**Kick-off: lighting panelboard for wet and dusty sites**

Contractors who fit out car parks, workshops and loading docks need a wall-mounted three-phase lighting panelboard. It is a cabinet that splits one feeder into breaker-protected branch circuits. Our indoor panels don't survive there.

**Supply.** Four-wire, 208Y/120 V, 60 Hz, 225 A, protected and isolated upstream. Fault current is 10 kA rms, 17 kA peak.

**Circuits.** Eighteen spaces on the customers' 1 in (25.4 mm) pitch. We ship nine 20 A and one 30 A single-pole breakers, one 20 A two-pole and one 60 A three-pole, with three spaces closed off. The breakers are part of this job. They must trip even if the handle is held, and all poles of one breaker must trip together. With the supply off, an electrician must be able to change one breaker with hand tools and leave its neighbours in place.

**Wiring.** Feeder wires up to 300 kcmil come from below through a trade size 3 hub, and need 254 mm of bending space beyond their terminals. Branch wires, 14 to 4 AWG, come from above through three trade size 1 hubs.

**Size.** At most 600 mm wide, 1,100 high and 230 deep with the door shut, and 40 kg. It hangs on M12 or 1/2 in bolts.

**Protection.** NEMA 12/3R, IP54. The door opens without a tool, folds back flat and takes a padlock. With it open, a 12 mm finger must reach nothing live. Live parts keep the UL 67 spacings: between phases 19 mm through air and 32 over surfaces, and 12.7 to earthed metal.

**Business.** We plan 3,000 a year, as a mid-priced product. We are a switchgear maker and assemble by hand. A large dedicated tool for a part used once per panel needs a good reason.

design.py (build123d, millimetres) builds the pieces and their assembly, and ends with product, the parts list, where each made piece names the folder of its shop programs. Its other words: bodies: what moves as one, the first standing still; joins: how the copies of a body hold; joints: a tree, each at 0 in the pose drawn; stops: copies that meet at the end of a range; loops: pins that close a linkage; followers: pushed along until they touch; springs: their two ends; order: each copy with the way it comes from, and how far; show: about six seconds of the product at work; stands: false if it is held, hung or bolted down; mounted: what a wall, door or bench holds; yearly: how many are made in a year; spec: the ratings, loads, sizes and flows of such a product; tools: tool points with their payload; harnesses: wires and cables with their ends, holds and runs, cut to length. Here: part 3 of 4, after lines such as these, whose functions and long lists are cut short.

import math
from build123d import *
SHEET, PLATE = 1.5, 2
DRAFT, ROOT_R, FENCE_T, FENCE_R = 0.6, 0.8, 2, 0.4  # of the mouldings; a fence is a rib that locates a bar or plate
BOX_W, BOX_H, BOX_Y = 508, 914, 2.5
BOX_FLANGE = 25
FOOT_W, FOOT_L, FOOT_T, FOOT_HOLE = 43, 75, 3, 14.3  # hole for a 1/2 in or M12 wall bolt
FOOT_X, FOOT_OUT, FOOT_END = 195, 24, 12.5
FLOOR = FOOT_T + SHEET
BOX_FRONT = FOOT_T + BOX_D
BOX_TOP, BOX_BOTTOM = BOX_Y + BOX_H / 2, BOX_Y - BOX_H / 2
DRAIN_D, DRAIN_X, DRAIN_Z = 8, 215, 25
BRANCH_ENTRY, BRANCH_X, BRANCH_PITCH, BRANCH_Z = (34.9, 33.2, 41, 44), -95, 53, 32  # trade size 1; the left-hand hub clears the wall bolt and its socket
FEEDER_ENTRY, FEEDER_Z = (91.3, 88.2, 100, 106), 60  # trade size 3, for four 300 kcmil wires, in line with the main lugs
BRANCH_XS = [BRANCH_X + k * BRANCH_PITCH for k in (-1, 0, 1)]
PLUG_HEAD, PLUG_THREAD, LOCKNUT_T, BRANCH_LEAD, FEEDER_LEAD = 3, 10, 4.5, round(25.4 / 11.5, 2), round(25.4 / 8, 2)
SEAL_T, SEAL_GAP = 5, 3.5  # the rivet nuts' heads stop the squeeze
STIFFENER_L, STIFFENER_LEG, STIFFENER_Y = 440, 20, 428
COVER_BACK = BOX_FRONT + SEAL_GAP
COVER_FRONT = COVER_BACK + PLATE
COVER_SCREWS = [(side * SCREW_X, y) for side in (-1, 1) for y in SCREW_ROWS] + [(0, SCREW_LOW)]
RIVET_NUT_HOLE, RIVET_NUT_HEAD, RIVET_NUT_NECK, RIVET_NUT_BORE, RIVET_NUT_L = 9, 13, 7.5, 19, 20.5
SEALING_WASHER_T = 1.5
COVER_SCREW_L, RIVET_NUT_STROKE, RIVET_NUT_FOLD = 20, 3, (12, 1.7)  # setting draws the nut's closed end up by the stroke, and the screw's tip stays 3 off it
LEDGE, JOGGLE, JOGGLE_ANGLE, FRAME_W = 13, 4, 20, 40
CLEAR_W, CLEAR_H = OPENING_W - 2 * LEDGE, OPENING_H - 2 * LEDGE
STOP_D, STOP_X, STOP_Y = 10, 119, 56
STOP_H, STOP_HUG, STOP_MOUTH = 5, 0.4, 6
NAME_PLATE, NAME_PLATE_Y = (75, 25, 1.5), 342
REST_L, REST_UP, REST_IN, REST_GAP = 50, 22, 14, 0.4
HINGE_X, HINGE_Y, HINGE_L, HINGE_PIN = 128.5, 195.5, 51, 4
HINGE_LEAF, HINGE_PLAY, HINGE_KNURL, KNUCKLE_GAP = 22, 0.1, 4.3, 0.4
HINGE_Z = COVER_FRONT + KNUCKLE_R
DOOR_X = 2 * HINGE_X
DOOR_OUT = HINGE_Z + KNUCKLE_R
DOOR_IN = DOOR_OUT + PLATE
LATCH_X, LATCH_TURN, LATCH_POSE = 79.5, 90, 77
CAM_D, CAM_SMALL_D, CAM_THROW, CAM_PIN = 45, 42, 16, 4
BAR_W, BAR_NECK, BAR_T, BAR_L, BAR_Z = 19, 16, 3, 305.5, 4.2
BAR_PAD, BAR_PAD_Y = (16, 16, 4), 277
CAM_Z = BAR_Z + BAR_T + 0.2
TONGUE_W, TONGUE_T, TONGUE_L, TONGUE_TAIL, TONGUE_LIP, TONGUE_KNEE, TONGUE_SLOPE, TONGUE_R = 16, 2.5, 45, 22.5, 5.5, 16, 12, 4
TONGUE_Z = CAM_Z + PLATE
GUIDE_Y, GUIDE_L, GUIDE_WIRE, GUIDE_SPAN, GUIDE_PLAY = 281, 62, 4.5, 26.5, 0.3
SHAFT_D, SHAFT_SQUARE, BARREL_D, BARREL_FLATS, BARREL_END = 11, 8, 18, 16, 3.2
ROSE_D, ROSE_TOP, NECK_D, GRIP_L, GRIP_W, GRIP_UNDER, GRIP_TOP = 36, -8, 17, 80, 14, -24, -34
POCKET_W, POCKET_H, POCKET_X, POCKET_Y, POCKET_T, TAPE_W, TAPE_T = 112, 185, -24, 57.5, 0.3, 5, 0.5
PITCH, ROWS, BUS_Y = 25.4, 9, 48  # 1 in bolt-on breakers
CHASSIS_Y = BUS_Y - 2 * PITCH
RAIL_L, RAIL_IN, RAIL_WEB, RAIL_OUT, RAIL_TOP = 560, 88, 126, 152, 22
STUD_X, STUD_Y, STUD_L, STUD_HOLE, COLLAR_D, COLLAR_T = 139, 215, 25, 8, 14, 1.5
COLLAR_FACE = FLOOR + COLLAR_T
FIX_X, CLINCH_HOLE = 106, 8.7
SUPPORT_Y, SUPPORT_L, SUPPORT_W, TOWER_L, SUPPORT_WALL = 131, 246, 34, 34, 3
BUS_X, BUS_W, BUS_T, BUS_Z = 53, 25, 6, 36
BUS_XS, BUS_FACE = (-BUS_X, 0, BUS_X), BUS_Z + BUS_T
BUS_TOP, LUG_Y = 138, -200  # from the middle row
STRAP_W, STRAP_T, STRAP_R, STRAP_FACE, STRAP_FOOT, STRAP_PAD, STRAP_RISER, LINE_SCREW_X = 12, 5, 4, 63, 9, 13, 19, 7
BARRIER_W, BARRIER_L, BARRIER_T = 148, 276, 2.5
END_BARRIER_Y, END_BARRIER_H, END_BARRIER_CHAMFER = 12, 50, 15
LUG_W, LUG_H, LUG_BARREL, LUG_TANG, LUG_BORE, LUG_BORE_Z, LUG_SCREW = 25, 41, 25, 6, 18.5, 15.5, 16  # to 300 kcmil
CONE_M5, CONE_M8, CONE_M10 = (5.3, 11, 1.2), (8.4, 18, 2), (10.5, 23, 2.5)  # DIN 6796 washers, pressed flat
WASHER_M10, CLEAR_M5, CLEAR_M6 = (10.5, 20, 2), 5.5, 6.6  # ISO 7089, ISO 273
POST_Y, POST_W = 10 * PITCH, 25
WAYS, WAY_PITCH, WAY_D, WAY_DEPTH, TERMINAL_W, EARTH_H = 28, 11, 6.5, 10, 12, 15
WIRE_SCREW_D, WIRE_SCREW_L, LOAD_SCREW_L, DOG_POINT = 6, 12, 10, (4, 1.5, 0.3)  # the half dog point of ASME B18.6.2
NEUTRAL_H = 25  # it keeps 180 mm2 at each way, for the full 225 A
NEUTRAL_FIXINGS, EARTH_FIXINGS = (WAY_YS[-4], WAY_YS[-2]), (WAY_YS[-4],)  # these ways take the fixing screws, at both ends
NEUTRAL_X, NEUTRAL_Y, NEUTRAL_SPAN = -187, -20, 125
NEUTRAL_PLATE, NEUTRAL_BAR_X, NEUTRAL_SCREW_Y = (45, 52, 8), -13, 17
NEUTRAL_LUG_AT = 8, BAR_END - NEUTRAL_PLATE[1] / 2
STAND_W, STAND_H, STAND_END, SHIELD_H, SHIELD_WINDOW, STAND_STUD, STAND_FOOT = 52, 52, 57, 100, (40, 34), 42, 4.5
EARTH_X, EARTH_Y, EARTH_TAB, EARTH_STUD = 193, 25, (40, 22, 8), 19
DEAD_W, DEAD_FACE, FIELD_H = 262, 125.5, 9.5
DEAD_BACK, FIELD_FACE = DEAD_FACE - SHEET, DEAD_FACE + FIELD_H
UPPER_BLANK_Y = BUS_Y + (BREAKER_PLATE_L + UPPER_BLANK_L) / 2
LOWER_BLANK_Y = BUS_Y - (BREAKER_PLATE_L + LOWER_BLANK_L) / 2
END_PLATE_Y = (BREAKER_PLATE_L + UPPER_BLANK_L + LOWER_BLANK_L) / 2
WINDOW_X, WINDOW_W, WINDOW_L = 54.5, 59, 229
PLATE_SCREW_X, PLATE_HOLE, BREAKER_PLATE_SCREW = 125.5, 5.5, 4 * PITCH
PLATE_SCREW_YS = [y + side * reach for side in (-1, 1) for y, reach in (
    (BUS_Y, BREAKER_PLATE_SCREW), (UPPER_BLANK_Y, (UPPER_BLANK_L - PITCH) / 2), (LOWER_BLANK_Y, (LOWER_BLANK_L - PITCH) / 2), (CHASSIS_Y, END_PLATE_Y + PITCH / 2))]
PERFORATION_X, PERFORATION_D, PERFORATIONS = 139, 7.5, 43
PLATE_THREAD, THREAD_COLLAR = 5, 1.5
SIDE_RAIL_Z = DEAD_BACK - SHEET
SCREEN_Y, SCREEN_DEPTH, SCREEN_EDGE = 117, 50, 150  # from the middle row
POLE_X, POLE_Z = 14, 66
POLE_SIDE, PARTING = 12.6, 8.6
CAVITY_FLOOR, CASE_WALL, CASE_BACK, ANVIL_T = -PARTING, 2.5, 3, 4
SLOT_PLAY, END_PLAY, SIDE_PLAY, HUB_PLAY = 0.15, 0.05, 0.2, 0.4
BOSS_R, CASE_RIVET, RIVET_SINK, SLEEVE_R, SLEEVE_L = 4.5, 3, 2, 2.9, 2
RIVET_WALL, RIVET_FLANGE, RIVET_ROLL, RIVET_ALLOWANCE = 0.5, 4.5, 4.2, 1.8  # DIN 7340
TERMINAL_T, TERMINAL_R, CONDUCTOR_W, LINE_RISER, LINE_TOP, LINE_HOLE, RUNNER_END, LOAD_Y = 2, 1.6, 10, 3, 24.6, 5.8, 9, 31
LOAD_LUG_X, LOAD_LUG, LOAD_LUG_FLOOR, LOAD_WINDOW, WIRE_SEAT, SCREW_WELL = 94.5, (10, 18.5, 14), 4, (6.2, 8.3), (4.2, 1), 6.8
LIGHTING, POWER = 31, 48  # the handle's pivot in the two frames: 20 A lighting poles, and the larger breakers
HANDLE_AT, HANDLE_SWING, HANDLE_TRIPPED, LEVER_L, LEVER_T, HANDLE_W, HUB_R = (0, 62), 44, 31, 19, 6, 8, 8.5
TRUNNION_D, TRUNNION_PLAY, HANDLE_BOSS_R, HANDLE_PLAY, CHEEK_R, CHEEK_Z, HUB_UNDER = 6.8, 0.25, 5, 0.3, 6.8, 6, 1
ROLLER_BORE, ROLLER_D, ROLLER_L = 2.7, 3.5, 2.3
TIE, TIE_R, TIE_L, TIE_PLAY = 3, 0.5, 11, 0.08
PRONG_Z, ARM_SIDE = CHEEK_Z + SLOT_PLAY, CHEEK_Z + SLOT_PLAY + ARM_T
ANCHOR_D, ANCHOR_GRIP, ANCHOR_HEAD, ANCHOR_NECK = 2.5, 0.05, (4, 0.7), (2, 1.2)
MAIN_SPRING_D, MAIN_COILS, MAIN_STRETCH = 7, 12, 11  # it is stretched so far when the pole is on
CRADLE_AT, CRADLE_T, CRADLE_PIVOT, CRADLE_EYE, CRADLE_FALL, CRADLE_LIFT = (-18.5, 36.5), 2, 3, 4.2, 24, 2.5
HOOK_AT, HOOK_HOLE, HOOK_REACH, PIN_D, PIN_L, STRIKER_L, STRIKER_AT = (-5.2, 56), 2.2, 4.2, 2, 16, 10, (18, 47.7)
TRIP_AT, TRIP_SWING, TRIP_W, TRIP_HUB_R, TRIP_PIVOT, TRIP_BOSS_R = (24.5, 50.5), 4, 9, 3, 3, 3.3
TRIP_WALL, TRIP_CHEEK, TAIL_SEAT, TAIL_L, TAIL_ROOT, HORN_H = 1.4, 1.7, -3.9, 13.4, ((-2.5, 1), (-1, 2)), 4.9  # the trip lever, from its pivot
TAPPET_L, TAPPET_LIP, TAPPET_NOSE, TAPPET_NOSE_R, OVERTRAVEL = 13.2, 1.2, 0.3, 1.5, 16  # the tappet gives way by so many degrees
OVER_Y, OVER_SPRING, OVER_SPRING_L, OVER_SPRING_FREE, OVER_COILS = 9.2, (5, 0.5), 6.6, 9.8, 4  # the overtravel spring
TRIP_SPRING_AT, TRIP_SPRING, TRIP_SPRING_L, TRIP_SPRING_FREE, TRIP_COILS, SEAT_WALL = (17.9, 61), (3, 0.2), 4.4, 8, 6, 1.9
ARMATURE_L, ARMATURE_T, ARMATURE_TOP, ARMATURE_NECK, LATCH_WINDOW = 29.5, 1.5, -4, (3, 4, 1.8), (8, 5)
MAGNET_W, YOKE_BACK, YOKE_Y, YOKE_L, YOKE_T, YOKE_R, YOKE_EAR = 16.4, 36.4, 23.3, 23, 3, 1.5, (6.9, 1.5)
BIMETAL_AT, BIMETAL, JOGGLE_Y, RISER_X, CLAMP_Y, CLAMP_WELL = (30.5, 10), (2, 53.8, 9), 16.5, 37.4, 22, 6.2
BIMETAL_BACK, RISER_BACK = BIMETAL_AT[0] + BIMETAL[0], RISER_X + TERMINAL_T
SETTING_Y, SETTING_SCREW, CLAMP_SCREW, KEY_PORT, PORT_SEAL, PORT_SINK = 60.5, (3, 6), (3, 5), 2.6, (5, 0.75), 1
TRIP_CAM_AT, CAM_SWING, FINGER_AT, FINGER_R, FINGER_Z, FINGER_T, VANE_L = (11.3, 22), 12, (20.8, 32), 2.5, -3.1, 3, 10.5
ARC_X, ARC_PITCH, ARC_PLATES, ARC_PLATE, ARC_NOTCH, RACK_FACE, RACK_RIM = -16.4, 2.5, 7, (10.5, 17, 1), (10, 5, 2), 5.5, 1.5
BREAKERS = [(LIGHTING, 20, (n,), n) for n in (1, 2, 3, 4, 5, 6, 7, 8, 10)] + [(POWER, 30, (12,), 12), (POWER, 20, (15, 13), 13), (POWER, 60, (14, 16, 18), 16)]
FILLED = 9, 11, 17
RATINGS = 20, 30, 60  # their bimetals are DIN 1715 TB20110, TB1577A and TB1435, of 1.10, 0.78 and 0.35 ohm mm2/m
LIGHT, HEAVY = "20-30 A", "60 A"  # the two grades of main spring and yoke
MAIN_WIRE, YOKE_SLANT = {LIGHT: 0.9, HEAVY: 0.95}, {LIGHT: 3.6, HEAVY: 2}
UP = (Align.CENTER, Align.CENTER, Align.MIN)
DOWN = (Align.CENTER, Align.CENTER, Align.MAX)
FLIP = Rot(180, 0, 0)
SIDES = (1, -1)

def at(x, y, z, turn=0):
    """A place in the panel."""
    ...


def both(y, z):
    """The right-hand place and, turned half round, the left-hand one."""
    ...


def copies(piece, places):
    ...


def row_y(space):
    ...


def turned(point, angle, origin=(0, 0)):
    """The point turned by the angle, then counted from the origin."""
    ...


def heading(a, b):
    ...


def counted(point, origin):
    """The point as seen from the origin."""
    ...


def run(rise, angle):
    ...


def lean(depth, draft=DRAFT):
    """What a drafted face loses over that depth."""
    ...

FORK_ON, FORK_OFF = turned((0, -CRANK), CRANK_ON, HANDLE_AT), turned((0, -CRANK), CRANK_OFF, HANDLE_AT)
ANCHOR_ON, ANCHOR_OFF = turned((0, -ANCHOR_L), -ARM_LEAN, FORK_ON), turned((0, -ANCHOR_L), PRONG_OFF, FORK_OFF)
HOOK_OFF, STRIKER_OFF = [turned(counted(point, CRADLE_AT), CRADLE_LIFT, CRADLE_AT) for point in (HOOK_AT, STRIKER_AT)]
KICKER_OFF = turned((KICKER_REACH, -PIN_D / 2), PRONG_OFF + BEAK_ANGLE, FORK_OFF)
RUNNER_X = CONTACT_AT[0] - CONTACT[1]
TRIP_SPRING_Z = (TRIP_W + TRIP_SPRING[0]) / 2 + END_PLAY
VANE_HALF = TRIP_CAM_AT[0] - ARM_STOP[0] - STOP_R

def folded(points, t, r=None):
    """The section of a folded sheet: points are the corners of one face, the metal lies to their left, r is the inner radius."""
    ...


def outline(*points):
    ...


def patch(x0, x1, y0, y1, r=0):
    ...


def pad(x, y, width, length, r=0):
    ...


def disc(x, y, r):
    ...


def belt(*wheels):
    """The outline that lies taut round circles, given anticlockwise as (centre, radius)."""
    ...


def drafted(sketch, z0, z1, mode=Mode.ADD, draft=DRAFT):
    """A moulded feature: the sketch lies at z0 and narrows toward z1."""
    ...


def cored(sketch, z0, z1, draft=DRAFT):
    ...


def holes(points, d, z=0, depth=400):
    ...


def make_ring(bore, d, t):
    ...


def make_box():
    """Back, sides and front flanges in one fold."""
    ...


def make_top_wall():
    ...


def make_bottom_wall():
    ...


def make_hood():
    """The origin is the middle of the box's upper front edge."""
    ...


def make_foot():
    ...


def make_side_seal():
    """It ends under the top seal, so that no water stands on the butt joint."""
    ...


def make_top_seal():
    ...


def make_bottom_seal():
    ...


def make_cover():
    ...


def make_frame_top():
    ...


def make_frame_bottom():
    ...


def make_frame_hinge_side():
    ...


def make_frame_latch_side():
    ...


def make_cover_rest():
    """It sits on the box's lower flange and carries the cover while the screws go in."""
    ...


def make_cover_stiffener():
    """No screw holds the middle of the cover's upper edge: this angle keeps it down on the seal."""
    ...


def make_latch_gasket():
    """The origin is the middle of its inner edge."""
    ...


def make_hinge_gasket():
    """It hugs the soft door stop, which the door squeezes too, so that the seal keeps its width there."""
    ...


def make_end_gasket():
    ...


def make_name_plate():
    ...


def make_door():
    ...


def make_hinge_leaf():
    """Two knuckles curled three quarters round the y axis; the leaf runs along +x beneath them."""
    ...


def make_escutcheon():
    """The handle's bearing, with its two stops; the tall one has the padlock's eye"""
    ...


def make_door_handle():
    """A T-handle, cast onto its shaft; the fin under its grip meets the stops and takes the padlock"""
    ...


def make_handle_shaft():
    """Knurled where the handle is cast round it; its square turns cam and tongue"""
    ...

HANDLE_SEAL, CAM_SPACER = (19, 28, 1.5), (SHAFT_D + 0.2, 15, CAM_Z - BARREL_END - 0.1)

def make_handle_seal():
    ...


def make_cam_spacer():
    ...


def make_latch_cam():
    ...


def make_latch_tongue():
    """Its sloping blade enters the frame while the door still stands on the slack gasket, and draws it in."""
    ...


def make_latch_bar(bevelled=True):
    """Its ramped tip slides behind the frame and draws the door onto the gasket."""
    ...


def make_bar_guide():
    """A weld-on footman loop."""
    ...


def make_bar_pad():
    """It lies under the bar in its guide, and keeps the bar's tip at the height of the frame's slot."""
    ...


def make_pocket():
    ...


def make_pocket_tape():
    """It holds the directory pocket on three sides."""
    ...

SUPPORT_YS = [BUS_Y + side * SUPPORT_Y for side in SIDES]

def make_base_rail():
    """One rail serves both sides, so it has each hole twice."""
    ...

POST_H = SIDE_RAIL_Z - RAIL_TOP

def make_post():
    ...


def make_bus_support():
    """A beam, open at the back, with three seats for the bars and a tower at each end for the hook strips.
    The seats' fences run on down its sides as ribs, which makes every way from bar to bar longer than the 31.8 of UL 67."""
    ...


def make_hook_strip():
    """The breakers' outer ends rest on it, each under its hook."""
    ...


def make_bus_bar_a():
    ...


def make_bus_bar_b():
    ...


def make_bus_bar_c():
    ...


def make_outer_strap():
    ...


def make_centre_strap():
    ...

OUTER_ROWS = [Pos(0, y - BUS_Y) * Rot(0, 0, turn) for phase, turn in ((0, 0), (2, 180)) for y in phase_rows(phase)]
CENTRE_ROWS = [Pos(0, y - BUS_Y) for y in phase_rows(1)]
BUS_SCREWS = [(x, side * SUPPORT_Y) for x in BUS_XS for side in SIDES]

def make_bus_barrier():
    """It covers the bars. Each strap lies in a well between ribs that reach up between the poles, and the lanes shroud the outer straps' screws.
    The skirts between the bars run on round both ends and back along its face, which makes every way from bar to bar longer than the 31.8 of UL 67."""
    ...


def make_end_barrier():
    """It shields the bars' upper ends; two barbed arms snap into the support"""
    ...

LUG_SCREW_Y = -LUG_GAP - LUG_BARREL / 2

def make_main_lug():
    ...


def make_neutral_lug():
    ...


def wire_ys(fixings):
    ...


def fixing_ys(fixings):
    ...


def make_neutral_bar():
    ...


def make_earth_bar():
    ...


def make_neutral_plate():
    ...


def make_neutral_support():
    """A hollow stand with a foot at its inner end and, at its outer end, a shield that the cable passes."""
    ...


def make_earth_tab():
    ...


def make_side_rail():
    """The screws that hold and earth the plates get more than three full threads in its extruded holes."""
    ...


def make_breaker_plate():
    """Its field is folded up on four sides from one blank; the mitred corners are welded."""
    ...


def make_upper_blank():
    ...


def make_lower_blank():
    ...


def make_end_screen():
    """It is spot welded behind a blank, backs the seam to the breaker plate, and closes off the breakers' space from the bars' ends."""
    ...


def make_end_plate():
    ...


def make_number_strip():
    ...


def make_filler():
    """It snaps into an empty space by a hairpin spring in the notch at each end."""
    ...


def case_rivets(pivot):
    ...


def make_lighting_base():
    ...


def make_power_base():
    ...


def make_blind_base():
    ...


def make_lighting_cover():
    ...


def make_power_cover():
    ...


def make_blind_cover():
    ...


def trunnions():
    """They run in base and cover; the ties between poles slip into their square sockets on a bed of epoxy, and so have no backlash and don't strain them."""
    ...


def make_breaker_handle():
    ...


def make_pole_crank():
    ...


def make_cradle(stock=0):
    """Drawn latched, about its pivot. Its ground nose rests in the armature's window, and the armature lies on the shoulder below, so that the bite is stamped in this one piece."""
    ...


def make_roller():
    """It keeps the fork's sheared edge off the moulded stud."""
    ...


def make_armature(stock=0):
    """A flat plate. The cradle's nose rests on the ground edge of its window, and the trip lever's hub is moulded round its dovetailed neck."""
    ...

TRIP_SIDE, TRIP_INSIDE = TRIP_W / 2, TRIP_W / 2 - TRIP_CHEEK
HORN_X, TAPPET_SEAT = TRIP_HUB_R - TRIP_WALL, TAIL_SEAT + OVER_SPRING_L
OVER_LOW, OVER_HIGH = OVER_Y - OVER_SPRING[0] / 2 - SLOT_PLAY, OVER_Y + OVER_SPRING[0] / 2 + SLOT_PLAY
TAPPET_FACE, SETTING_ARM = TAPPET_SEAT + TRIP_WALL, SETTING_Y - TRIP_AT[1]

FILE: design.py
def make_trip_lever():
    """It is moulded onto the armature. The overtravel spring stands on its tail and holds the tappet against its horn; the lip over the spring ends the tappet's travel.
    The trip spring lies in a trough on its cheek."""
    back, seat, r = TAIL_SEAT - TRIP_WALL, TAIL_SEAT + lean(TRIP_SIDE), TRIP_SPRING[0] / 2 + SLOT_PLAY
    trough_end, trough_y = turned((TRIP_SPRING_L, 0), 0, counted(TRIP_SPRING_AT, TRIP_AT))
    reach = (TAPPET_SEAT - TAPPET_LIP + lean(TRIP_W)) / math.cos(math.radians(OVERTRAVEL))
    lip = [(reach - lean(y, OVERTRAVEL), y) for y in (OVER_HIGH, TAIL_L)]
    spine = [(back, TAIL_L), (back, OVER_LOW), TAIL_ROOT[0]]
    with BuildSketch() as body:
        Circle(TRIP_HUB_R)
        add(patch(HORN_X, TRIP_HUB_R, 0, HORN_H))
        Polygon(TAIL_ROOT[1], (seat + TAPPET_LIP, OVER_LOW), (seat, OVER_LOW), (seat, OVER_HIGH), *lip, *spine, align=None)
        fillet(body.vertices().filter_by_position(Axis.Y, 1, TAIL_L + 1), FENCE_R)
    with BuildSketch() as cheek:
        Circle(TRIP_HUB_R)
        Polygon((TRIP_HUB_R, 0), (TRIP_HUB_R, HORN_H), (0, TAIL_L), *spine, align=None)
        fillet(cheek.vertices().filter_by_position(Axis.Y, 1, TAIL_L + 1), FENCE_R)
    with BuildPart() as lever:
        drafted(cheek.sketch, TRIP_SIDE, TRIP_INSIDE)
        drafted(body.sketch, TRIP_SIDE, SLOT_PLAY - TRIP_INSIDE)
        drafted(disc(0, 0, TRIP_PIVOT / 2), TRIP_SIDE, MAGNET_W / 2)
        drafted(disc(0, 0, TRIP_PIVOT / 2), SLOT_PLAY - TRIP_INSIDE, -MAGNET_W / 2)
        drafted(patch(back, trough_end + TRIP_WALL, 2 * trough_y - TAIL_L, TAIL_L, FENCE_R), TRIP_SIDE, MAGNET_W / 2)
        cored(patch(back - 1, trough_end + lean(MAGNET_W / 2 - TRIP_SPRING_Z), trough_y - r, trough_y + r, FENCE_R / 2), MAGNET_W / 2, TRIP_SIDE)
        add(make_armature(), mode=Mode.SUBTRACT)
    return lever.part


def make_trip_tappet():
    """It turns on the trip lever's trunnion, and the calibration screw pushes its nose. The spring's preload is well above what the latch takes, so tappet and lever move as one
    until the armature lies on the yoke; then the tappet gives way, and a bimetal that a short circuit has heated bends on without taking a set."""
    toe, lip, instep, edge = HORN_X - TRIP_WALL, TAPPET_SEAT - TAPPET_LIP, HORN_H + SIDE_PLAY, TRIP_INSIDE - SIDE_PLAY
    with BuildSketch() as web:
        add(patch(lip, TAPPET_FACE, instep, TAPPET_L))
        fillet(web.vertices().group_by(Axis.X)[-1], TAPPET_NOSE_R)
    with BuildPart() as tappet:
        drafted(belt(((0, 0), TRIP_HUB_R), ((lip, OVER_Y), TAPPET_FACE - lip - FENCE_R)), -TRIP_SIDE, -TRIP_INSIDE)
        drafted(patch(toe, HORN_X + lean(TRIP_W), TRIP_HUB_R + SIDE_PLAY, OVER_Y, FENCE_R), -TRIP_SIDE, edge)  # its foot
        drafted(web.sketch, -TRIP_SIDE, edge)
        drafted(disc(TAPPET_FACE + TAPPET_NOSE - TAPPET_NOSE_R, SETTING_ARM, TAPPET_NOSE_R), -TRIP_SIDE, edge)
        cored(patch(TAIL_SEAT, TAPPET_SEAT + lean(edge), OVER_LOW, OVER_HIGH, FENCE_R / 2), edge, -TRIP_INSIDE)
        cored(disc(0, 0, (TRIP_PIVOT + SIDE_PLAY) / 2), -TRIP_INSIDE, -TRIP_SIDE)
    return tappet.part


def make_trip_cam():
    """The common trip. A falling cradle's striker pin knocks its finger aside, and the tied cams push every pole's armature off its latch. A spring holds its vane on the arm's stop."""
    with BuildPart() as cam:
        for side, wall in zip(SIDES, (PARTING, CAVITY_FLOOR)):
            drafted(disc(0, 0, TRUNNION_D / 2 + SIDE_PLAY), FINGER_Z, side * CHEEK_Z)
            drafted(patch(-VANE_HALF, VANE_HALF, TIE / 2 + TIE_R, VANE_L, ROOT_R), FINGER_Z, wall - side * SIDE_PLAY)
            drafted(belt(((0, 0), FINGER_R + TIE_R), (counted(FINGER_AT, TRIP_CAM_AT), FINGER_R)), FINGER_Z, FINGER_Z + side * FINGER_T / 2)
        trunnions()
    return cam.part


def bimetal_blank():
    with BuildPart() as strip:
        Box(*BIMETAL, align=(Align.MIN, Align.MIN, Align.CENTER))
        fillet(strip.edges().filter_by(Axis.X), ROOT_R)
    return strip.part


def make_bimetal():
    """The pole's current heats it. Its foot is brazed to the load strap; from there it stands free, through the yoke, and its tip carries the calibration screw."""
    with BuildPart() as strip:
        add(bimetal_blank())
        extrude(Plane.YZ * disc(SETTING_Y - BIMETAL_AT[1], 0, SETTING_SCREW[0] / 2), amount=BIMETAL[0], mode=Mode.SUBTRACT)  # M3
    return strip.part


YOKE_LEG = YOKE_BACK - TRIP_AT[0] - ARMATURE_T / 2 - lean(TRIP_AT[1] - YOKE_Y, TRIP_SWING)
YOKE_SECTION = [(-2 * YOKE_LEG, -MAGNET_W / 2), (0, -MAGNET_W / 2), (0, MAGNET_W / 2), (-2 * YOKE_LEG, MAGNET_W / 2)]


def make_yoke(grade):
    """The magnet. Its ears lie in the case, so that it stands clear round the bimetal. The slant of its legs sets the air gap, and so the current at which it pulls in."""
    width, ear = YOKE_EAR
    with BuildPart() as yoke:
        extrude(Plane.XZ * folded(YOKE_SECTION, YOKE_T, YOKE_R), amount=2 * YOKE_L, both=True)
        extrude(outline((1, -ear), (1, YOKE_L + ear), (-width, YOKE_L + ear), (-width, YOKE_L), (-YOKE_LEG - lean(YOKE_L, YOKE_SLANT[grade]), YOKE_L),
                        (-YOKE_LEG, 0), (-width, 0), (-width, -ear)), amount=MAGNET_W, both=True, mode=Mode.INTERSECT)
    return yoke.part


def line_section(pivot):
    tab, riser, runner = STRAP_FACE - POLE_Z, LINE_RISER + TERMINAL_T, pivot + RUNNER_X - TERMINAL_T
    return [(1.6 - POLE_X, tab), (riser, tab), (riser, LINE_TOP), (runner, LINE_TOP), (runner, RUNNER_END)]


def make_line_terminal(pivot):
    """It turns back to the fixed contact, so that the current's loop blows the arc down its end, the runner, into the plates."""
    with BuildPart() as terminal:
        extrude(folded(line_section(pivot), TERMINAL_T, TERMINAL_R), amount=CONDUCTOR_W / 2, both=True)
        extrude(Plane.XZ * disc(LINE_SCREW_X - POLE_X, 0, LINE_HOLE / 2), amount=5, mode=Mode.SUBTRACT)
    return terminal.part


def make_lighting_terminal():
    return make_line_terminal(LIGHTING)


def make_power_terminal():
    return make_line_terminal(POWER)


def load_section(pivot):
    top, riser, foot = LOAD_Y + TERMINAL_T, pivot + RISER_X, pivot + BIMETAL_BACK
    return [(LOAD_LUG_X + LOAD_LUG[0] / 2, top), (riser, top), (riser, JOGGLE_Y + run(riser - foot, 60)), (foot, JOGGLE_Y), (foot, BIMETAL_AT[1])]


def load_strap_blank(pivot):
    with BuildPart() as strap:
        extrude(folded(load_section(pivot), TERMINAL_T, TERMINAL_R), amount=CONDUCTOR_W / 2, both=True)
    return strap.part


def make_load_strap(pivot):
    """A screw draws its riser against the case between lug and bimetal, so that the field wire can't shift the calibration."""
    with BuildPart() as strap:
        add(load_strap_blank(pivot))
        extrude(Plane.YZ.offset(pivot + RISER_X) * disc(CLAMP_Y, 0, CLAMP_SCREW[0] / 2), amount=TERMINAL_T, mode=Mode.SUBTRACT)  # M3
    return strap.part


def make_lighting_load_strap():
    return make_load_strap(LIGHTING)


def make_power_load_strap():
    return make_load_strap(POWER)


def load_lug_profile():
    (_, height, width), (window, top) = LOAD_LUG, LOAD_WINDOW
    slot, lip, seat, rim = CONDUCTOR_W / 2 + SIDE_PLAY, TERMINAL_T + SLOT_PLAY, WIRE_SEAT[0] / 2, TERMINAL_T + WIRE_SEAT[1]
    half = [(slot, 0), (slot, lip), (seat, lip), (seat, rim), (window / 2, rim + window / 2 - seat), (window / 2, top)]
    with BuildSketch() as profile:
        add(patch(-LOAD_LUG_FLOOR, height - LOAD_LUG_FLOOR, -width / 2, width / 2))
        Polygon(*[(y, -z) for z, y in half], *[(y, z) for z, y in half[::-1]], align=None, mode=Mode.SUBTRACT)
        fillet(profile.vertices(), SIDE_PLAY)
    return profile.sketch


def make_load_lug():
    """A collar round the load strap, which lies on y = 0. Its window narrows to a seat that the screw's dog point fills right down to the strap, and so clamps wires of 14 to 4 AWG."""
    length, height, _ = LOAD_LUG
    with BuildPart() as lug:
        extrude(Plane.YZ * load_lug_profile(), amount=length / 2, both=True)
        extrude(Plane.XZ.offset(-LOAD_WINDOW[1] / 2) * disc(0, 0, WIRE_SCREW_D / 2), amount=-height, mode=Mode.SUBTRACT)  # M6
    return lug.part


def make_arc_plate():
    """The contact arm's tongue passes through its notch; the V under it draws the arc in."""
    (height, width, t), (notch, depth, vee) = ARC_PLATE, ARC_NOTCH
    half = [(width / 2, 0), (width / 2, height), (notch / 2, height), (notch / 2, height - depth), (t / 2, height - depth - vee)]
    with BuildPart() as plate:
        with BuildSketch() as plan:
            Polygon(*half, *[(-x, y) for x, y in half[::-1]], align=None)
            fillet(plan.vertices(), t / 2)
        extrude(amount=t / 2, both=True)
    return plate.part


def make_pole_tie():
    with BuildPart() as tie:
        extrude(pad(0, 0, TIE, TIE, TIE_R), amount=TIE_L / 2, both=True)
    return tie.part


MAIN_SPRING_L = math.dist(ANCHOR_OFF, HOOK_OFF) - ANCHOR_D / 2 - HOOK_REACH
MAIN_SPRING_FREE = MAIN_SPRING_L + math.dist(ANCHOR_ON, HOOK_AT) - math.dist(ANCHOR_OFF, HOOK_OFF) - MAIN_STRETCH


def make_main_spring(grade):
    """A tension spring; its hooks, round the anchor pin's neck and through the cradle's hole, are not drawn"""
    return make_ring(MAIN_SPRING_D - 2 * MAIN_WIRE[grade], MAIN_SPRING_D, MAIN_SPRING_L)


def make_trip_spring():
    d, wire = TRIP_SPRING
    return make_ring(d - 2 * wire, d, TRIP_SPRING_L)


def make_overtravel_spring():
    d, wire = OVER_SPRING
    return make_ring(d - 2 * wire, d, OVER_SPRING_L)


def make_calibration_seal():
    """It is cemented into the key port once the pole is calibrated, and can't be taken out whole"""
    with BuildPart() as seal:
        Cylinder(PORT_SEAL[0] / 2, PORT_SEAL[1], align=UP)
    return seal.part



def shank(d, length, point=0.6):
    with Locations((0, 0, point - length)):
        Cylinder(d / 2, length - point, align=UP)
        Cone(max(d / 2 - point, 0.5), d / 2, point, align=DOWN)

def hexagon(flats, height):
    with BuildPart() as head:
        with BuildSketch():
            RegularPolygon(flats / 2, 6, major_radius=False)
        extrude(amount=height)
        Cone(0.475 * flats + run(height, 30), 0.475 * flats, height, align=UP, mode=Mode.INTERSECT)
    return head.part


def flanged_head(flats, height, flange):
    add(hexagon(flats, height))
    if flange:
        Cylinder(flange / 2, 1, align=UP)
        with Locations((0, 0, 1)):
            Cone(flange / 2, flats / 2 - 0.1, 0.22 * (flange - flats), align=UP)


def cross_recess(width, d, top, depth):
    with BuildPart() as cross:
        with PolarLocations(0, 2, angular_range=180):
            Box(2 * width, 0.2 * d, depth, align=DOWN)
        Cone(0.2 * d, width / 2, depth, align=DOWN, mode=Mode.INTERSECT)
    with Locations((0, 0, top)):
        add(cross.part, mode=Mode.SUBTRACT)


def make_hex_screw(d, length, flats, height, flange=0, point=0.6, cross=False):
    with BuildPart() as screw:
        flanged_head(flats, height, flange)
        if flange:  # these heads are indented
            holes([(0, 0)], 0.8 * flats, height, 0.8)
        if cross:
            cross_recess(0.7 * flats, d, height, 0.6 * d)
        shank(d, length, point)
    return screw.part


def make_nut(d, flats, height, flange=0):
    with BuildPart() as nut:
        flanged_head(flats, height, flange)
        holes([(0, 0)], d)
    return nut.part


FLANGE_HEAD_M6 = 10, 6.6, 14.2  # DIN 6921
PAN_HEADS = {3: (5.6, 2.4), 4.8: (9.1, 4), 5: (9.5, 3.7), 6: (12, 4.6)}


def make_pan_screw(d, length, point=0.6):
    head, height = PAN_HEADS[d]
    with BuildPart() as screw:
        Cylinder(head / 2, height, align=UP)
        fillet(screw.edges().group_by(Axis.Z)[-1], 0.2 * head)
        cross_recess(0.5 * head, d, height, 0.5 * d)
        shank(d, length, point)
    return screw.part


def make_set_screw(d, length):
    with BuildPart() as screw:
        shank(d, length, min(0.12 * d, 0.6))
        with BuildSketch():
            RegularPolygon(d / 4, 6, major_radius=False)
        extrude(amount=-0.39 * length, mode=Mode.SUBTRACT)
    return screw.part


def make_wire_screw(length):
    """Its dog point reaches the floor of a lug or a bar's bore, where the thread can't."""
    r, (dog_d, dog_l, edge) = WIRE_SCREW_D / 2, DOG_POINT
    with BuildPart() as screw:
        shank(WIRE_SCREW_D, length - dog_l, r - dog_d / 2)
        shank(dog_d, length, edge)
        Box(WIRE_SCREW_D, 1, 4, mode=Mode.SUBTRACT)
    return screw.part


def make_case_rivet(grip):
    """A tube with a flange. Its other end is rolled over, which takes too little force to swell the shank or crack the case."""
    r, roll = CASE_RIVET / 2, (RIVET_ROLL - CASE_RIVET) / 2
    with BuildPart() as rivet:
        Cylinder(RIVET_FLANGE / 2, RIVET_WALL, align=UP)
        Cylinder(r, grip, align=DOWN)
        with Locations((0, 0, -grip)):
            Cylinder(RIVET_ROLL / 2, roll, align=DOWN)
        holes([(0, 0)], CASE_RIVET - 2 * RIVET_WALL)
        fillet(rivet.edges().group_by(Axis.Z)[0], RIVET_WALL)
    return rivet.part


def make_dowel(d, length):
    with BuildPart() as pin:
        Cylinder(d / 2, length, align=UP)
        chamfer(pin.edges().filter_by(GeomType.CIRCLE), d / 10)
    return pin.part


def make_hinge_pin():
    with BuildPart() as pin:
        add(make_dowel(HINGE_PIN, HINGE_L))
        Cylinder(HINGE_KNURL / 2, 10, align=UP)  # the knurl, drawn plain
    return pin.part


def make_bar_pin():
    with BuildPart() as pin:
        with BuildSketch(Plane.XZ):
            with BuildLine():
                r, h = 0.875 * CAM_PIN, 0.6 * CAM_PIN
                Polyline((r, 0), (0, 0), (0, h))
                TangentArc((0, h), (r, 0), tangent=(1, 0))
            make_face()
        revolve()
        shank(CAM_PIN, 8)
    return pin.part


def make_weld_stud():
    """Its collar is masked from the paint: what is nutted onto it is earthed."""
    with BuildPart() as stud:
        Cylinder(COLLAR_D / 2, COLLAR_T, align=UP)
        Cylinder(3, STUD_L, align=UP)
        chamfer(stud.edges().group_by(Axis.Z)[-1], 0.6)
    return stud.part


def make_rivet_nut():
    """Drawn as set, its neck folded behind the sheet. Its end is closed, so that no water follows the screw into the box."""
    fold_d, fold_t = RIVET_NUT_FOLD
    with BuildPart() as nut:
        Cylinder(RIVET_NUT_HEAD / 2, SEAL_GAP, align=UP)
        Cylinder(4.45, RIVET_NUT_L - RIVET_NUT_STROKE, align=DOWN)
        chamfer(nut.faces().sort_by(Axis.Z)[0].edges(), 0.4)
        with Locations((0, 0, -0.6)), PolarLocations(4.45, 24):  # straight knurl
            Box(0.3, 0.534, 13.4 - RIVET_NUT_STROKE, align=DOWN, mode=Mode.SUBTRACT)
        with Locations((0, 0, -SHEET)):
            Cylinder(fold_d / 2, fold_t, align=DOWN)
        holes([(0, 0)], 6, 0, 2 * (RIVET_NUT_BORE - RIVET_NUT_STROKE))
        holes([(0, 0)], 7.2, 0, 2 * (RIVET_NUT_NECK - RIVET_NUT_STROKE))
    return nut.part


def make_clinch_nut():
    with BuildPart() as nut:
        Cylinder(5.5, 4, align=UP)
        Cylinder(CLINCH_HOLE / 2, 0.9, align=DOWN)
        holes([(0, 0)], 6)
    return nut.part


def make_o_ring():
    with BuildPart() as ring:
        Torus(SHAFT_D / 2 + 0.75, 0.75)
    return ring.part


def make_drain_plug():
    r = DRAIN_D / 2
    with BuildPart() as plug:
        revolve(Plane.XZ * outline((0, -5), (r - 0.5, -5), (r + 0.6, -SHEET), (r, -SHEET), (r, 0), (r + 2, 0), (r + 1.5, 1.5), (0, 1.5)))
    return plug.part


def make_entry_plug(entry):
    """It seals on an O-ring that is sunk under its head, and is not drawn"""
    _, thread, head, _ = entry
    with BuildPart() as plug:
        Cylinder(head / 2, PLUG_HEAD, align=UP)
        chamfer(plug.edges().group_by(Axis.Z)[-1], 1)
        shank(thread, PLUG_THREAD, 1)
        Cylinder(0.42 * thread - 1, PLUG_THREAD, align=DOWN, mode=Mode.SUBTRACT)
        with Locations((0, 0, PLUG_HEAD)):
            Box(20, 2.5, PLUG_HEAD, mode=Mode.SUBTRACT)
    return plug.part


def make_locknut(entry):
    _, thread, _, d = entry
    with BuildPart() as nut:
        add(make_ring(thread, d, LOCKNUT_T))
        with PolarLocations(d / 2, 8):
            Box(5, d / 5, LOCKNUT_T, align=UP, mode=Mode.SUBTRACT)
    return nut.part


def make_door_stop():
    with BuildPart() as stop:
        Cylinder(STOP_D / 2, STOP_H, align=DOWN)
    return stop.part


# Places

def pole_place(space):
    """Tied poles are riveted face to face, on either side of the one with the handle."""
    lead = row_y(LEAD_OF[space])
    return at(0, lead + (row_y(space) - lead) * 2 * POLE_SIDE / PITCH, POLE_Z, 180 * (space % 2)) * Pos(POLE_X, 0, 0) * Rot(90, 0, 0)


def in_pole(space, point=(0, 0), turn=0, z=0):
    """A place in the mechanism of the pole in that space."""
    return pole_place(space) * Pos(FRAME_OF[space] + point[0], point[1], z) * Rot(0, 0, turn)


def spring_place(space):
    """The main spring's z runs from its anchor pin to the cradle."""
    return in_pole(space, ANCHOR_OFF, heading(ANCHOR_OFF, HOOK_OFF)) * Rot(0, 90, 0) * Pos(0, 0, ANCHOR_D / 2)


def rivet_grip(poles):
    return round(2 * (poles * POLE_SIDE - RIVET_SINK), 1)


def rivet_places(poles):
    return [pole_place(spaces[-1]) * Pos(x, y, POLE_SIDE - RIVET_SINK) for frame, _, spaces, _ in BREAKERS if len(spaces) == poles for x, y in case_rivets(frame)]


FRAME_OF = {space: frame for frame, _, spaces, _ in BREAKERS for space in spaces}
LEAD_OF = {space: lead for _, _, spaces, lead in BREAKERS for space in spaces}
POLES = list(FRAME_OF)
AMPS_OF = {space: amps for _, amps, spaces, _ in BREAKERS for space in spaces}
POLES_RATED = {rating: [space for space in POLES if AMPS_OF[space] == rating] for rating in RATINGS}
GRADE_OF = {space: HEAVY if AMPS_OF[space] == RATINGS[-1] else LIGHT for space in POLES}
POLES_GRADED = {grade: [space for space in POLES if GRADE_OF[space] == grade] for grade in (LIGHT, HEAVY)}
HANDLED = [space for *_, space in BREAKERS]
LIGHTING_POLES = [n for n in POLES if FRAME_OF[n] == LIGHTING]
POWER_POLES = [n for n in POLES if FRAME_OF[n] == POWER]
SLOTTED_POLES = [n for n in POWER_POLES if n in HANDLED]
BLIND_POLES = [n for n in POLES if n not in HANDLED]
TIED_POLES = [space for _, _, spaces, _ in BREAKERS for space in spaces[:-1]]

LATCH = at(DOOR_X + LATCH_X, 0, DOOR_IN)
CAM = LATCH * Rot(0, 0, LATCH_POSE)
BAR_PINS = [turned((0, side * CAM_THROW), LATCH_POSE) for side in SIDES]
BARS = [LATCH * Pos(*pin, BAR_Z) * Rot(0, 0, heading(pin, (0, side * GUIDE_Y))) for side, pin in zip(SIDES, BAR_PINS)]
GUIDES = [LATCH * Pos(0, side * GUIDE_Y, 0) for side in SIDES]
HINGES = [at(HINGE_X, side * HINGE_Y, HINGE_Z) for side in SIDES]
FEET = [at(0, BOX_Y, 0, turn) * Pos(side * FOOT_X, -BOX_H / 2 - FOOT_OUT, 0) for turn in (0, 180) for side in SIDES]
BRANCH_ENTRIES = [at(x, BOX_TOP, FOOT_T + BRANCH_Z) * Rot(-90, 0, 0) for x in BRANCH_XS]
FEEDER = at(0, BOX_BOTTOM, FOOT_T + FEEDER_Z) * Rot(90, 0, 0)
POSTS = [place * Pos(FIX_X, side * POST_Y, 0) for place in both(CHASSIS_Y, RAIL_TOP) for side in SIDES]
POST_TOPS = [post * Pos(PERFORATION_X - FIX_X, 0, POST_H) for post in POSTS]
TOWERS = [at(side * FIX_X, y, RAIL_TOP) for side in SIDES for y in SUPPORT_YS]
STANDS = [at(NEUTRAL_X, NEUTRAL_Y, FLOOR, turn) * Pos(0, -NEUTRAL_SPAN, 0) for turn in (0, 180)]
NEUTRAL_FACE = FLOOR + STAND_H + NEUTRAL_PLATE[2]
EARTH_TABS = [at(EARTH_X, EARTH_Y, COLLAR_FACE, turn) * Pos(0, *EARTH_FIXINGS) for turn in (0, 180)]
NEUTRAL_BAR, EARTH_BAR = at(NEUTRAL_X + NEUTRAL_BAR_X, NEUTRAL_Y, NEUTRAL_FACE), at(EARTH_X, EARTH_Y, COLLAR_FACE + EARTH_TAB[2])
TERMINAL_BARS = (NEUTRAL_BAR * Pos(0, 0, NEUTRAL_H), NEUTRAL_FIXINGS), (EARTH_BAR * Pos(0, 0, EARTH_H), EARTH_FIXINGS)
NEUTRAL_SEATS, EARTH_SEATS = [[top * Pos(0, y, 0) for y in fixing_ys(fixings)] for top, fixings in TERMINAL_BARS]
NEUTRAL_WAYS, EARTH_WAYS = [[top * Pos(0, y, 3) for y in wire_ys(fixings)] for top, fixings in TERMINAL_BARS]
STUDS = ([(at(side * STUD_X, CHASSIS_Y + end * STUD_Y, FLOOR), COLLAR_T + PLATE) for side in SIDES for end in SIDES]
         + [(stand * Pos(0, STAND_STUD, 0), STAND_FOOT) for stand in STANDS] + [(tab * Pos(EARTH_STUD, 0, -COLLAR_T), COLLAR_T + EARTH_TAB[2]) for tab in EARTH_TABS])
LUGS = [at(x, BUS_Y + LUG_Y, BUS_FACE) for x in BUS_XS]
NEUTRAL_LUG = STANDS[0] * Pos(*NEUTRAL_LUG_AT, NEUTRAL_FACE - FLOOR)
OUTER_STRAPS, CENTRE_STRAPS = [[at(0, BUS_Y, BUS_FACE) * row for row in rows] for rows in (OUTER_ROWS, CENTRE_ROWS)]
STRAP_SEATS = [strap * Pos(-BUS_X, 0, STRAP_T) for strap in OUTER_STRAPS] + [strap * Pos(0, 0, -BUS_T) * FLIP for strap in CENTRE_STRAPS]
LINE_SEATS = [at((-1) ** n * LINE_SCREW_X, row_y(n), STRAP_FACE + TERMINAL_T) for n in POLES]


if __name__ == "__main__":
    assembly = Compound(children=[
        at(0, BOX_Y, FOOT_T) * make_box(),  # Box-1
        at(0, BOX_TOP, FOOT_T, 180) * make_top_wall(),  # Top wall-1
        at(0, BOX_BOTTOM, FOOT_T) * make_bottom_wall(),  # Bottom wall-1
        at(0, BOX_TOP, BOX_FRONT) * make_hood(),  # Hood-1
        *copies(make_foot(), FEET),  # Foot
        *copies(make_weld_stud(), [stud for stud, _ in STUDS]),  # Weld stud
        *copies(make_nut(6, 10, 6, 14.2), [stud * Pos(0, 0, grip) for stud, grip in STUDS]),  # Flange nut
        *copies(make_rivet_nut(), [at(x, y, BOX_FRONT) for x, y in COVER_SCREWS]),  # Rivet nut
        at(DRAIN_X, BOX_BOTTOM, FOOT_T + DRAIN_Z) * Rot(90, 0, 0) * make_drain_plug(),  # Drain plug-1
        *copies(make_entry_plug(BRANCH_ENTRY), BRANCH_ENTRIES),  # Branch entry plug
        *copies(make_locknut(BRANCH_ENTRY), [entry * Pos(0, 0, -SHEET) * FLIP for entry in BRANCH_ENTRIES]),  # Branch locknut
        FEEDER * make_entry_plug(FEEDER_ENTRY),  # Feeder entry plug-1
        FEEDER * Pos(0, 0, -SHEET) * FLIP * make_locknut(FEEDER_ENTRY),  # Feeder locknut-1
        *copies(make_side_seal(), [at(0, BOX_Y, BOX_FRONT + SEAL_T / 2) * Rot(0, turn, 0) * Pos((BOX_W - BOX_FLANGE) / 2, 0, -SEAL_T / 2) for turn in (0, 180)]),  # Side seal
        at(0, BOX_TOP - BOX_FLANGE / 2, BOX_FRONT) * make_top_seal(),  # Top seal-1
        at(0, BOX_BOTTOM + BOX_FLANGE / 2, BOX_FRONT) * make_bottom_seal(),  # Bottom seal-1

        at(0, 0, COVER_BACK) * make_cover(),  # Cover-1
        at(0, CLEAR_H / 2, COVER_BACK) * make_frame_top(),  # Frame top-1
        at(0, -CLEAR_H / 2, COVER_BACK, 180) * make_frame_bottom(),  # Frame bottom-1
        at(-CLEAR_W / 2, 0, COVER_BACK, 90) * make_frame_latch_side(),  # Frame latch side-1
        at(CLEAR_W / 2, 0, COVER_BACK, -90) * make_frame_hinge_side(),  # Frame hinge side-1
        at(0, BOX_BOTTOM + BOX_FLANGE + REST_GAP, COVER_BACK) * make_cover_rest(),  # Cover rest-1
        at(0, STIFFENER_Y, COVER_BACK) * make_cover_stiffener(),  # Cover stiffener-1
        at(-CLEAR_W / 2, 0, COVER_BACK - JOGGLE, 180) * make_latch_gasket(),  # Latch gasket-1
        at(CLEAR_W / 2, 0, COVER_BACK - JOGGLE) * make_hinge_gasket(),  # Hinge gasket-1
        *copies(make_end_gasket(), [at(0, side * (CLEAR_H + LEDGE) / 2, COVER_BACK - JOGGLE) for side in SIDES]),  # End gasket
        at(STOP_X, STOP_Y, COVER_BACK - JOGGLE) * FLIP * make_door_stop(),  # Door stop-1
        at(0, NAME_PLATE_Y, COVER_FRONT) * make_name_plate(),  # Name plate-1
        *copies(make_ring(6.2, 15, SEALING_WASHER_T), [at(x, y, COVER_FRONT) for x, y in COVER_SCREWS]),  # Sealing washer
        *copies(make_hex_screw(6, COVER_SCREW_L, *FLANGE_HEAD_M6), [at(x, y, COVER_FRONT + SEALING_WASHER_T) for x, y in COVER_SCREWS]),  # Cover screw

        at(DOOR_X, 0, DOOR_OUT) * make_door(),  # Door-1
        *copies(make_hinge_leaf(), HINGES),  # Cover leaf
        *copies(make_hinge_leaf(), [hinge * FLIP for hinge in HINGES]),  # Door leaf
        *copies(make_hinge_pin(), [hinge * Rot(90, 0, 0) * Pos(0, 0, -HINGE_L / 2) for hinge in HINGES]),  # Hinge pin
        LATCH * make_escutcheon(),  # Escutcheon-1
        LATCH * Pos(0, 0, -PLATE - HANDLE_SEAL[2]) * make_handle_seal(),  # Handle seal-1
        LATCH * make_nut(BARREL_D, 21, 3),  # Escutcheon nut-1
        LATCH * Pos(0, 0, ROSE_TOP + 1.25) * make_o_ring(),  # O-ring-1
        CAM * make_door_handle(),  # Door handle-1
        CAM * make_handle_shaft(),  # Handle shaft-1
        CAM * Pos(0, 0, BARREL_END + 0.1) * make_cam_spacer(),  # Cam spacer-1
        CAM * Pos(0, 0, CAM_Z) * make_latch_cam(),  # Latch cam-1
        CAM * Pos(0, 0, TONGUE_Z) * make_latch_tongue(),  # Latch tongue-1
        CAM * Pos(0, 0, TONGUE_Z + TONGUE_T) * make_hex_screw(6, 10, *FLANGE_HEAD_M6, cross=True),  # Cam screw-1
        *copies(make_latch_bar(), BARS),  # Latch bar
        *copies(make_bar_pin(), [LATCH * Pos(*pin, TONGUE_Z) for pin in BAR_PINS]),  # Bar pin
        *copies(make_bar_guide(), GUIDES),  # Bar guide
        *copies(make_bar_pad(), [LATCH * Pos(0, side * BAR_PAD_Y, 0) for side in SIDES]),  # Bar pad
        at(DOOR_X + POCKET_X, POCKET_Y, DOOR_IN) * make_pocket_tape(),  # Pocket tape-1
        at(DOOR_X + POCKET_X, POCKET_Y, DOOR_IN + TAPE_T) * make_pocket(),  # Pocket-1

        *copies(make_base_rail(), [place * Pos(FIX_X, 0, 0) for place in both(CHASSIS_Y, COLLAR_FACE)]),  # Base rail
        *copies(make_post(), POSTS),  # Post
        *copies(make_clinch_nut(), [place * Pos(0, 0, -PLATE) * FLIP for place in POSTS + TOWERS + POST_TOPS]),  # Clinch nut
        *copies(make_pan_screw(6, 12), [post * Pos(0, 0, PLATE) for post in POSTS]),  # Post screw
        *copies(make_bus_support(), [place * Pos(0, SUPPORT_Y, 0) for place in both(BUS_Y, RAIL_TOP)]),  # Bus support
        *copies(make_hook_strip(), [place * Pos(FIX_X, 0, 0) for place in both(BUS_Y, POLE_Z)]),  # Hook strip
        *copies(make_pan_screw(6, 55), [tower * Pos(0, 0, POLE_Z - RAIL_TOP) for tower in TOWERS]),  # Support screw
        at(-BUS_X, BUS_Y, BUS_Z) * make_bus_bar_a(),  # Bus bar A-1
        at(0, BUS_Y, BUS_Z) * make_bus_bar_b(),  # Bus bar B-1
        at(BUS_X, BUS_Y, BUS_Z) * make_bus_bar_c(),  # Bus bar C-1
        at(0, BUS_Y, BUS_FACE) * make_bus_barrier(),  # Bus barrier-1
        *copies(make_pan_screw(4.8, 19, 3.8), [at(x, BUS_Y + y, BUS_FACE + BARRIER_T) for x, y in BUS_SCREWS]),  # Bus screw
        at(0, SUPPORT_YS[0] + END_BARRIER_Y, BUS_Z) * Rot(90, 0, 0) * make_end_barrier(),  # End barrier-1
        *copies(make_outer_strap(), OUTER_STRAPS),  # Outer strap
        *copies(make_centre_strap(), CENTRE_STRAPS),  # Centre strap
        *copies(make_ring(*CONE_M5), STRAP_SEATS),  # Strap washer
        *copies(make_pan_screw(5, 12), [seat * Pos(0, 0, CONE_M5[2]) for seat in STRAP_SEATS]),  # Strap screw
        *copies(make_main_lug(), LUGS),  # Main lug
        NEUTRAL_LUG * make_neutral_lug(),  # Neutral lug-1
        *copies(make_set_screw(LUG_SCREW, 20), [lug * Pos(0, LUG_SCREW_Y, LUG_H + 4) for lug in (*LUGS, NEUTRAL_LUG)]),  # Lug screw
        *copies(make_ring(*CONE_M10), [lug * Pos(0, 0, LUG_TANG) for lug in LUGS]),  # Lug washer
        *copies(make_hex_screw(10, 30, 16, 6.4), [lug * Pos(0, 0, LUG_TANG + CONE_M10[2]) for lug in LUGS]),  # Lug bolt
        *copies(make_ring(*WASHER_M10), [lug * Pos(0, 0, -BUS_T) * FLIP for lug in LUGS]),  # Bus washer
        *copies(make_nut(10, 16, 8.4), [lug * Pos(0, 0, -BUS_T - WASHER_M10[2]) * FLIP for lug in LUGS]),  # Lug nut
        NEUTRAL_LUG * Pos(0, 0, LUG_TANG) * make_ring(*CONE_M8),  # Neutral washer-1
        NEUTRAL_LUG * Pos(0, 0, LUG_TANG + CONE_M8[2]) * make_hex_screw(8, 20, 13, 5.3),  # Neutral bolt-1

        *copies(make_neutral_support(), STANDS),  # Neutral support
        *copies(make_neutral_plate(), [STANDS[0] * Pos(0, 0, STAND_H), at(NEUTRAL_X, NEUTRAL_Y + NEUTRAL_SPAN, NEUTRAL_FACE) * FLIP]),  # Neutral plate
        *copies(make_pan_screw(5, 12), [stand * Pos(0, NEUTRAL_SCREW_Y, STAND_H - SUPPORT_WALL) * FLIP for stand in STANDS]),  # Neutral screw
        *copies(make_earth_tab(), EARTH_TABS),  # Earth tab
        NEUTRAL_BAR * make_neutral_bar(),  # Neutral bar-1
        EARTH_BAR * make_earth_bar(),  # Earth bar-1
        *copies(make_ring(*CONE_M5), NEUTRAL_SEATS + EARTH_SEATS),  # Bar washer
        *copies(make_pan_screw(5, 35), [seat * Pos(0, 0, CONE_M5[2]) for seat in NEUTRAL_SEATS]),  # Neutral bar screw
        *copies(make_pan_screw(5, 25), [seat * Pos(0, 0, CONE_M5[2]) for seat in EARTH_SEATS]),  # Bar screw
        *copies(make_wire_screw(WIRE_SCREW_L), NEUTRAL_WAYS + EARTH_WAYS),  # Wire screw

        *copies(make_side_rail(), [place * Pos(PERFORATION_X, 0, 0) for place in both(CHASSIS_Y, SIDE_RAIL_Z)]),  # Side rail
        at(0, BUS_Y, DEAD_BACK) * make_breaker_plate(),  # Breaker plate-1
        at(0, UPPER_BLANK_Y, DEAD_BACK) * make_upper_blank(),  # Upper blank-1
        at(0, LOWER_BLANK_Y, DEAD_BACK) * make_lower_blank(),  # Lower blank-1
        *copies(make_end_screen(), [place * Pos(0, SCREEN_Y, 0) for place in both(BUS_Y, DEAD_BACK)]),  # End screen
        *copies(make_end_plate(), [place * Pos(0, END_PLATE_Y, 0) for place in both(CHASSIS_Y, DEAD_BACK)]),  # End plate
        *copies(make_hex_screw(PLATE_THREAD, 10, 8, 4.3, 10, cross=True), [at(side * PLATE_SCREW_X, y, DEAD_FACE) for side in SIDES for y in PLATE_SCREW_YS]),  # Plate screw
        *copies(make_hex_screw(6, 12, *FLANGE_HEAD_M6, cross=True), [top * Pos(0, 0, SHEET) for top in POST_TOPS]),  # Rail screw
        at(0, BUS_Y, FIELD_FACE) * make_number_strip(),  # Number strip-1
        *copies(make_filler(), [at(-WINDOW_X, row_y(n), FIELD_FACE) for n in FILLED]),  # Filler

        *copies(make_lighting_base(), map(pole_place, LIGHTING_POLES)),  # Lighting base
        *copies(make_lighting_cover(), map(pole_place, LIGHTING_POLES)),  # Lighting cover
        *copies(make_lighting_terminal(), map(pole_place, LIGHTING_POLES)),  # Lighting terminal
        *copies(make_lighting_load_strap(), map(pole_place, LIGHTING_POLES)),  # Lighting load strap
        *copies(make_power_base(), map(pole_place, SLOTTED_POLES)),  # Power base
        *copies(make_power_cover(), map(pole_place, SLOTTED_POLES)),  # Power cover
        *copies(make_blind_base(), map(pole_place, BLIND_POLES)),  # Blind base
        *copies(make_blind_cover(), map(pole_place, BLIND_POLES)),  # Blind cover
        *copies(make_power_terminal(), map(pole_place, POWER_POLES)),  # Power terminal
        *copies(make_power_load_strap(), map(pole_place, POWER_POLES)),  # Power load strap
        *copies(make_breaker_handle(), [in_pole(n, HANDLE_AT, -HANDLE_SWING / 2) for n in HANDLED]),  # Breaker handle
        *copies(make_pole_crank(), [in_pole(n, HANDLE_AT, -HANDLE_SWING / 2) for n in BLIND_POLES]),  # Pole crank
        *copies(make_roller(), [in_pole(n, FORK_OFF, z=z) for n in POLES for z in (PRONG_Z, -PRONG_Z - ROLLER_L)]),  # Roller
        *copies(make_dowel(CRADLE_PIVOT, PIN_L), [in_pole(n, CRADLE_AT, z=-PIN_L / 2) for n in POLES]),  # Cradle pivot
        *copies(make_cradle(), [in_pole(n, CRADLE_AT, CRADLE_LIFT) for n in POLES]),  # Cradle
        *copies(make_dowel(PIN_D, PIN_L), [in_pole(n, KICKER_OFF, z=-PIN_L / 2) for n in POLES]),  # Kicker pin
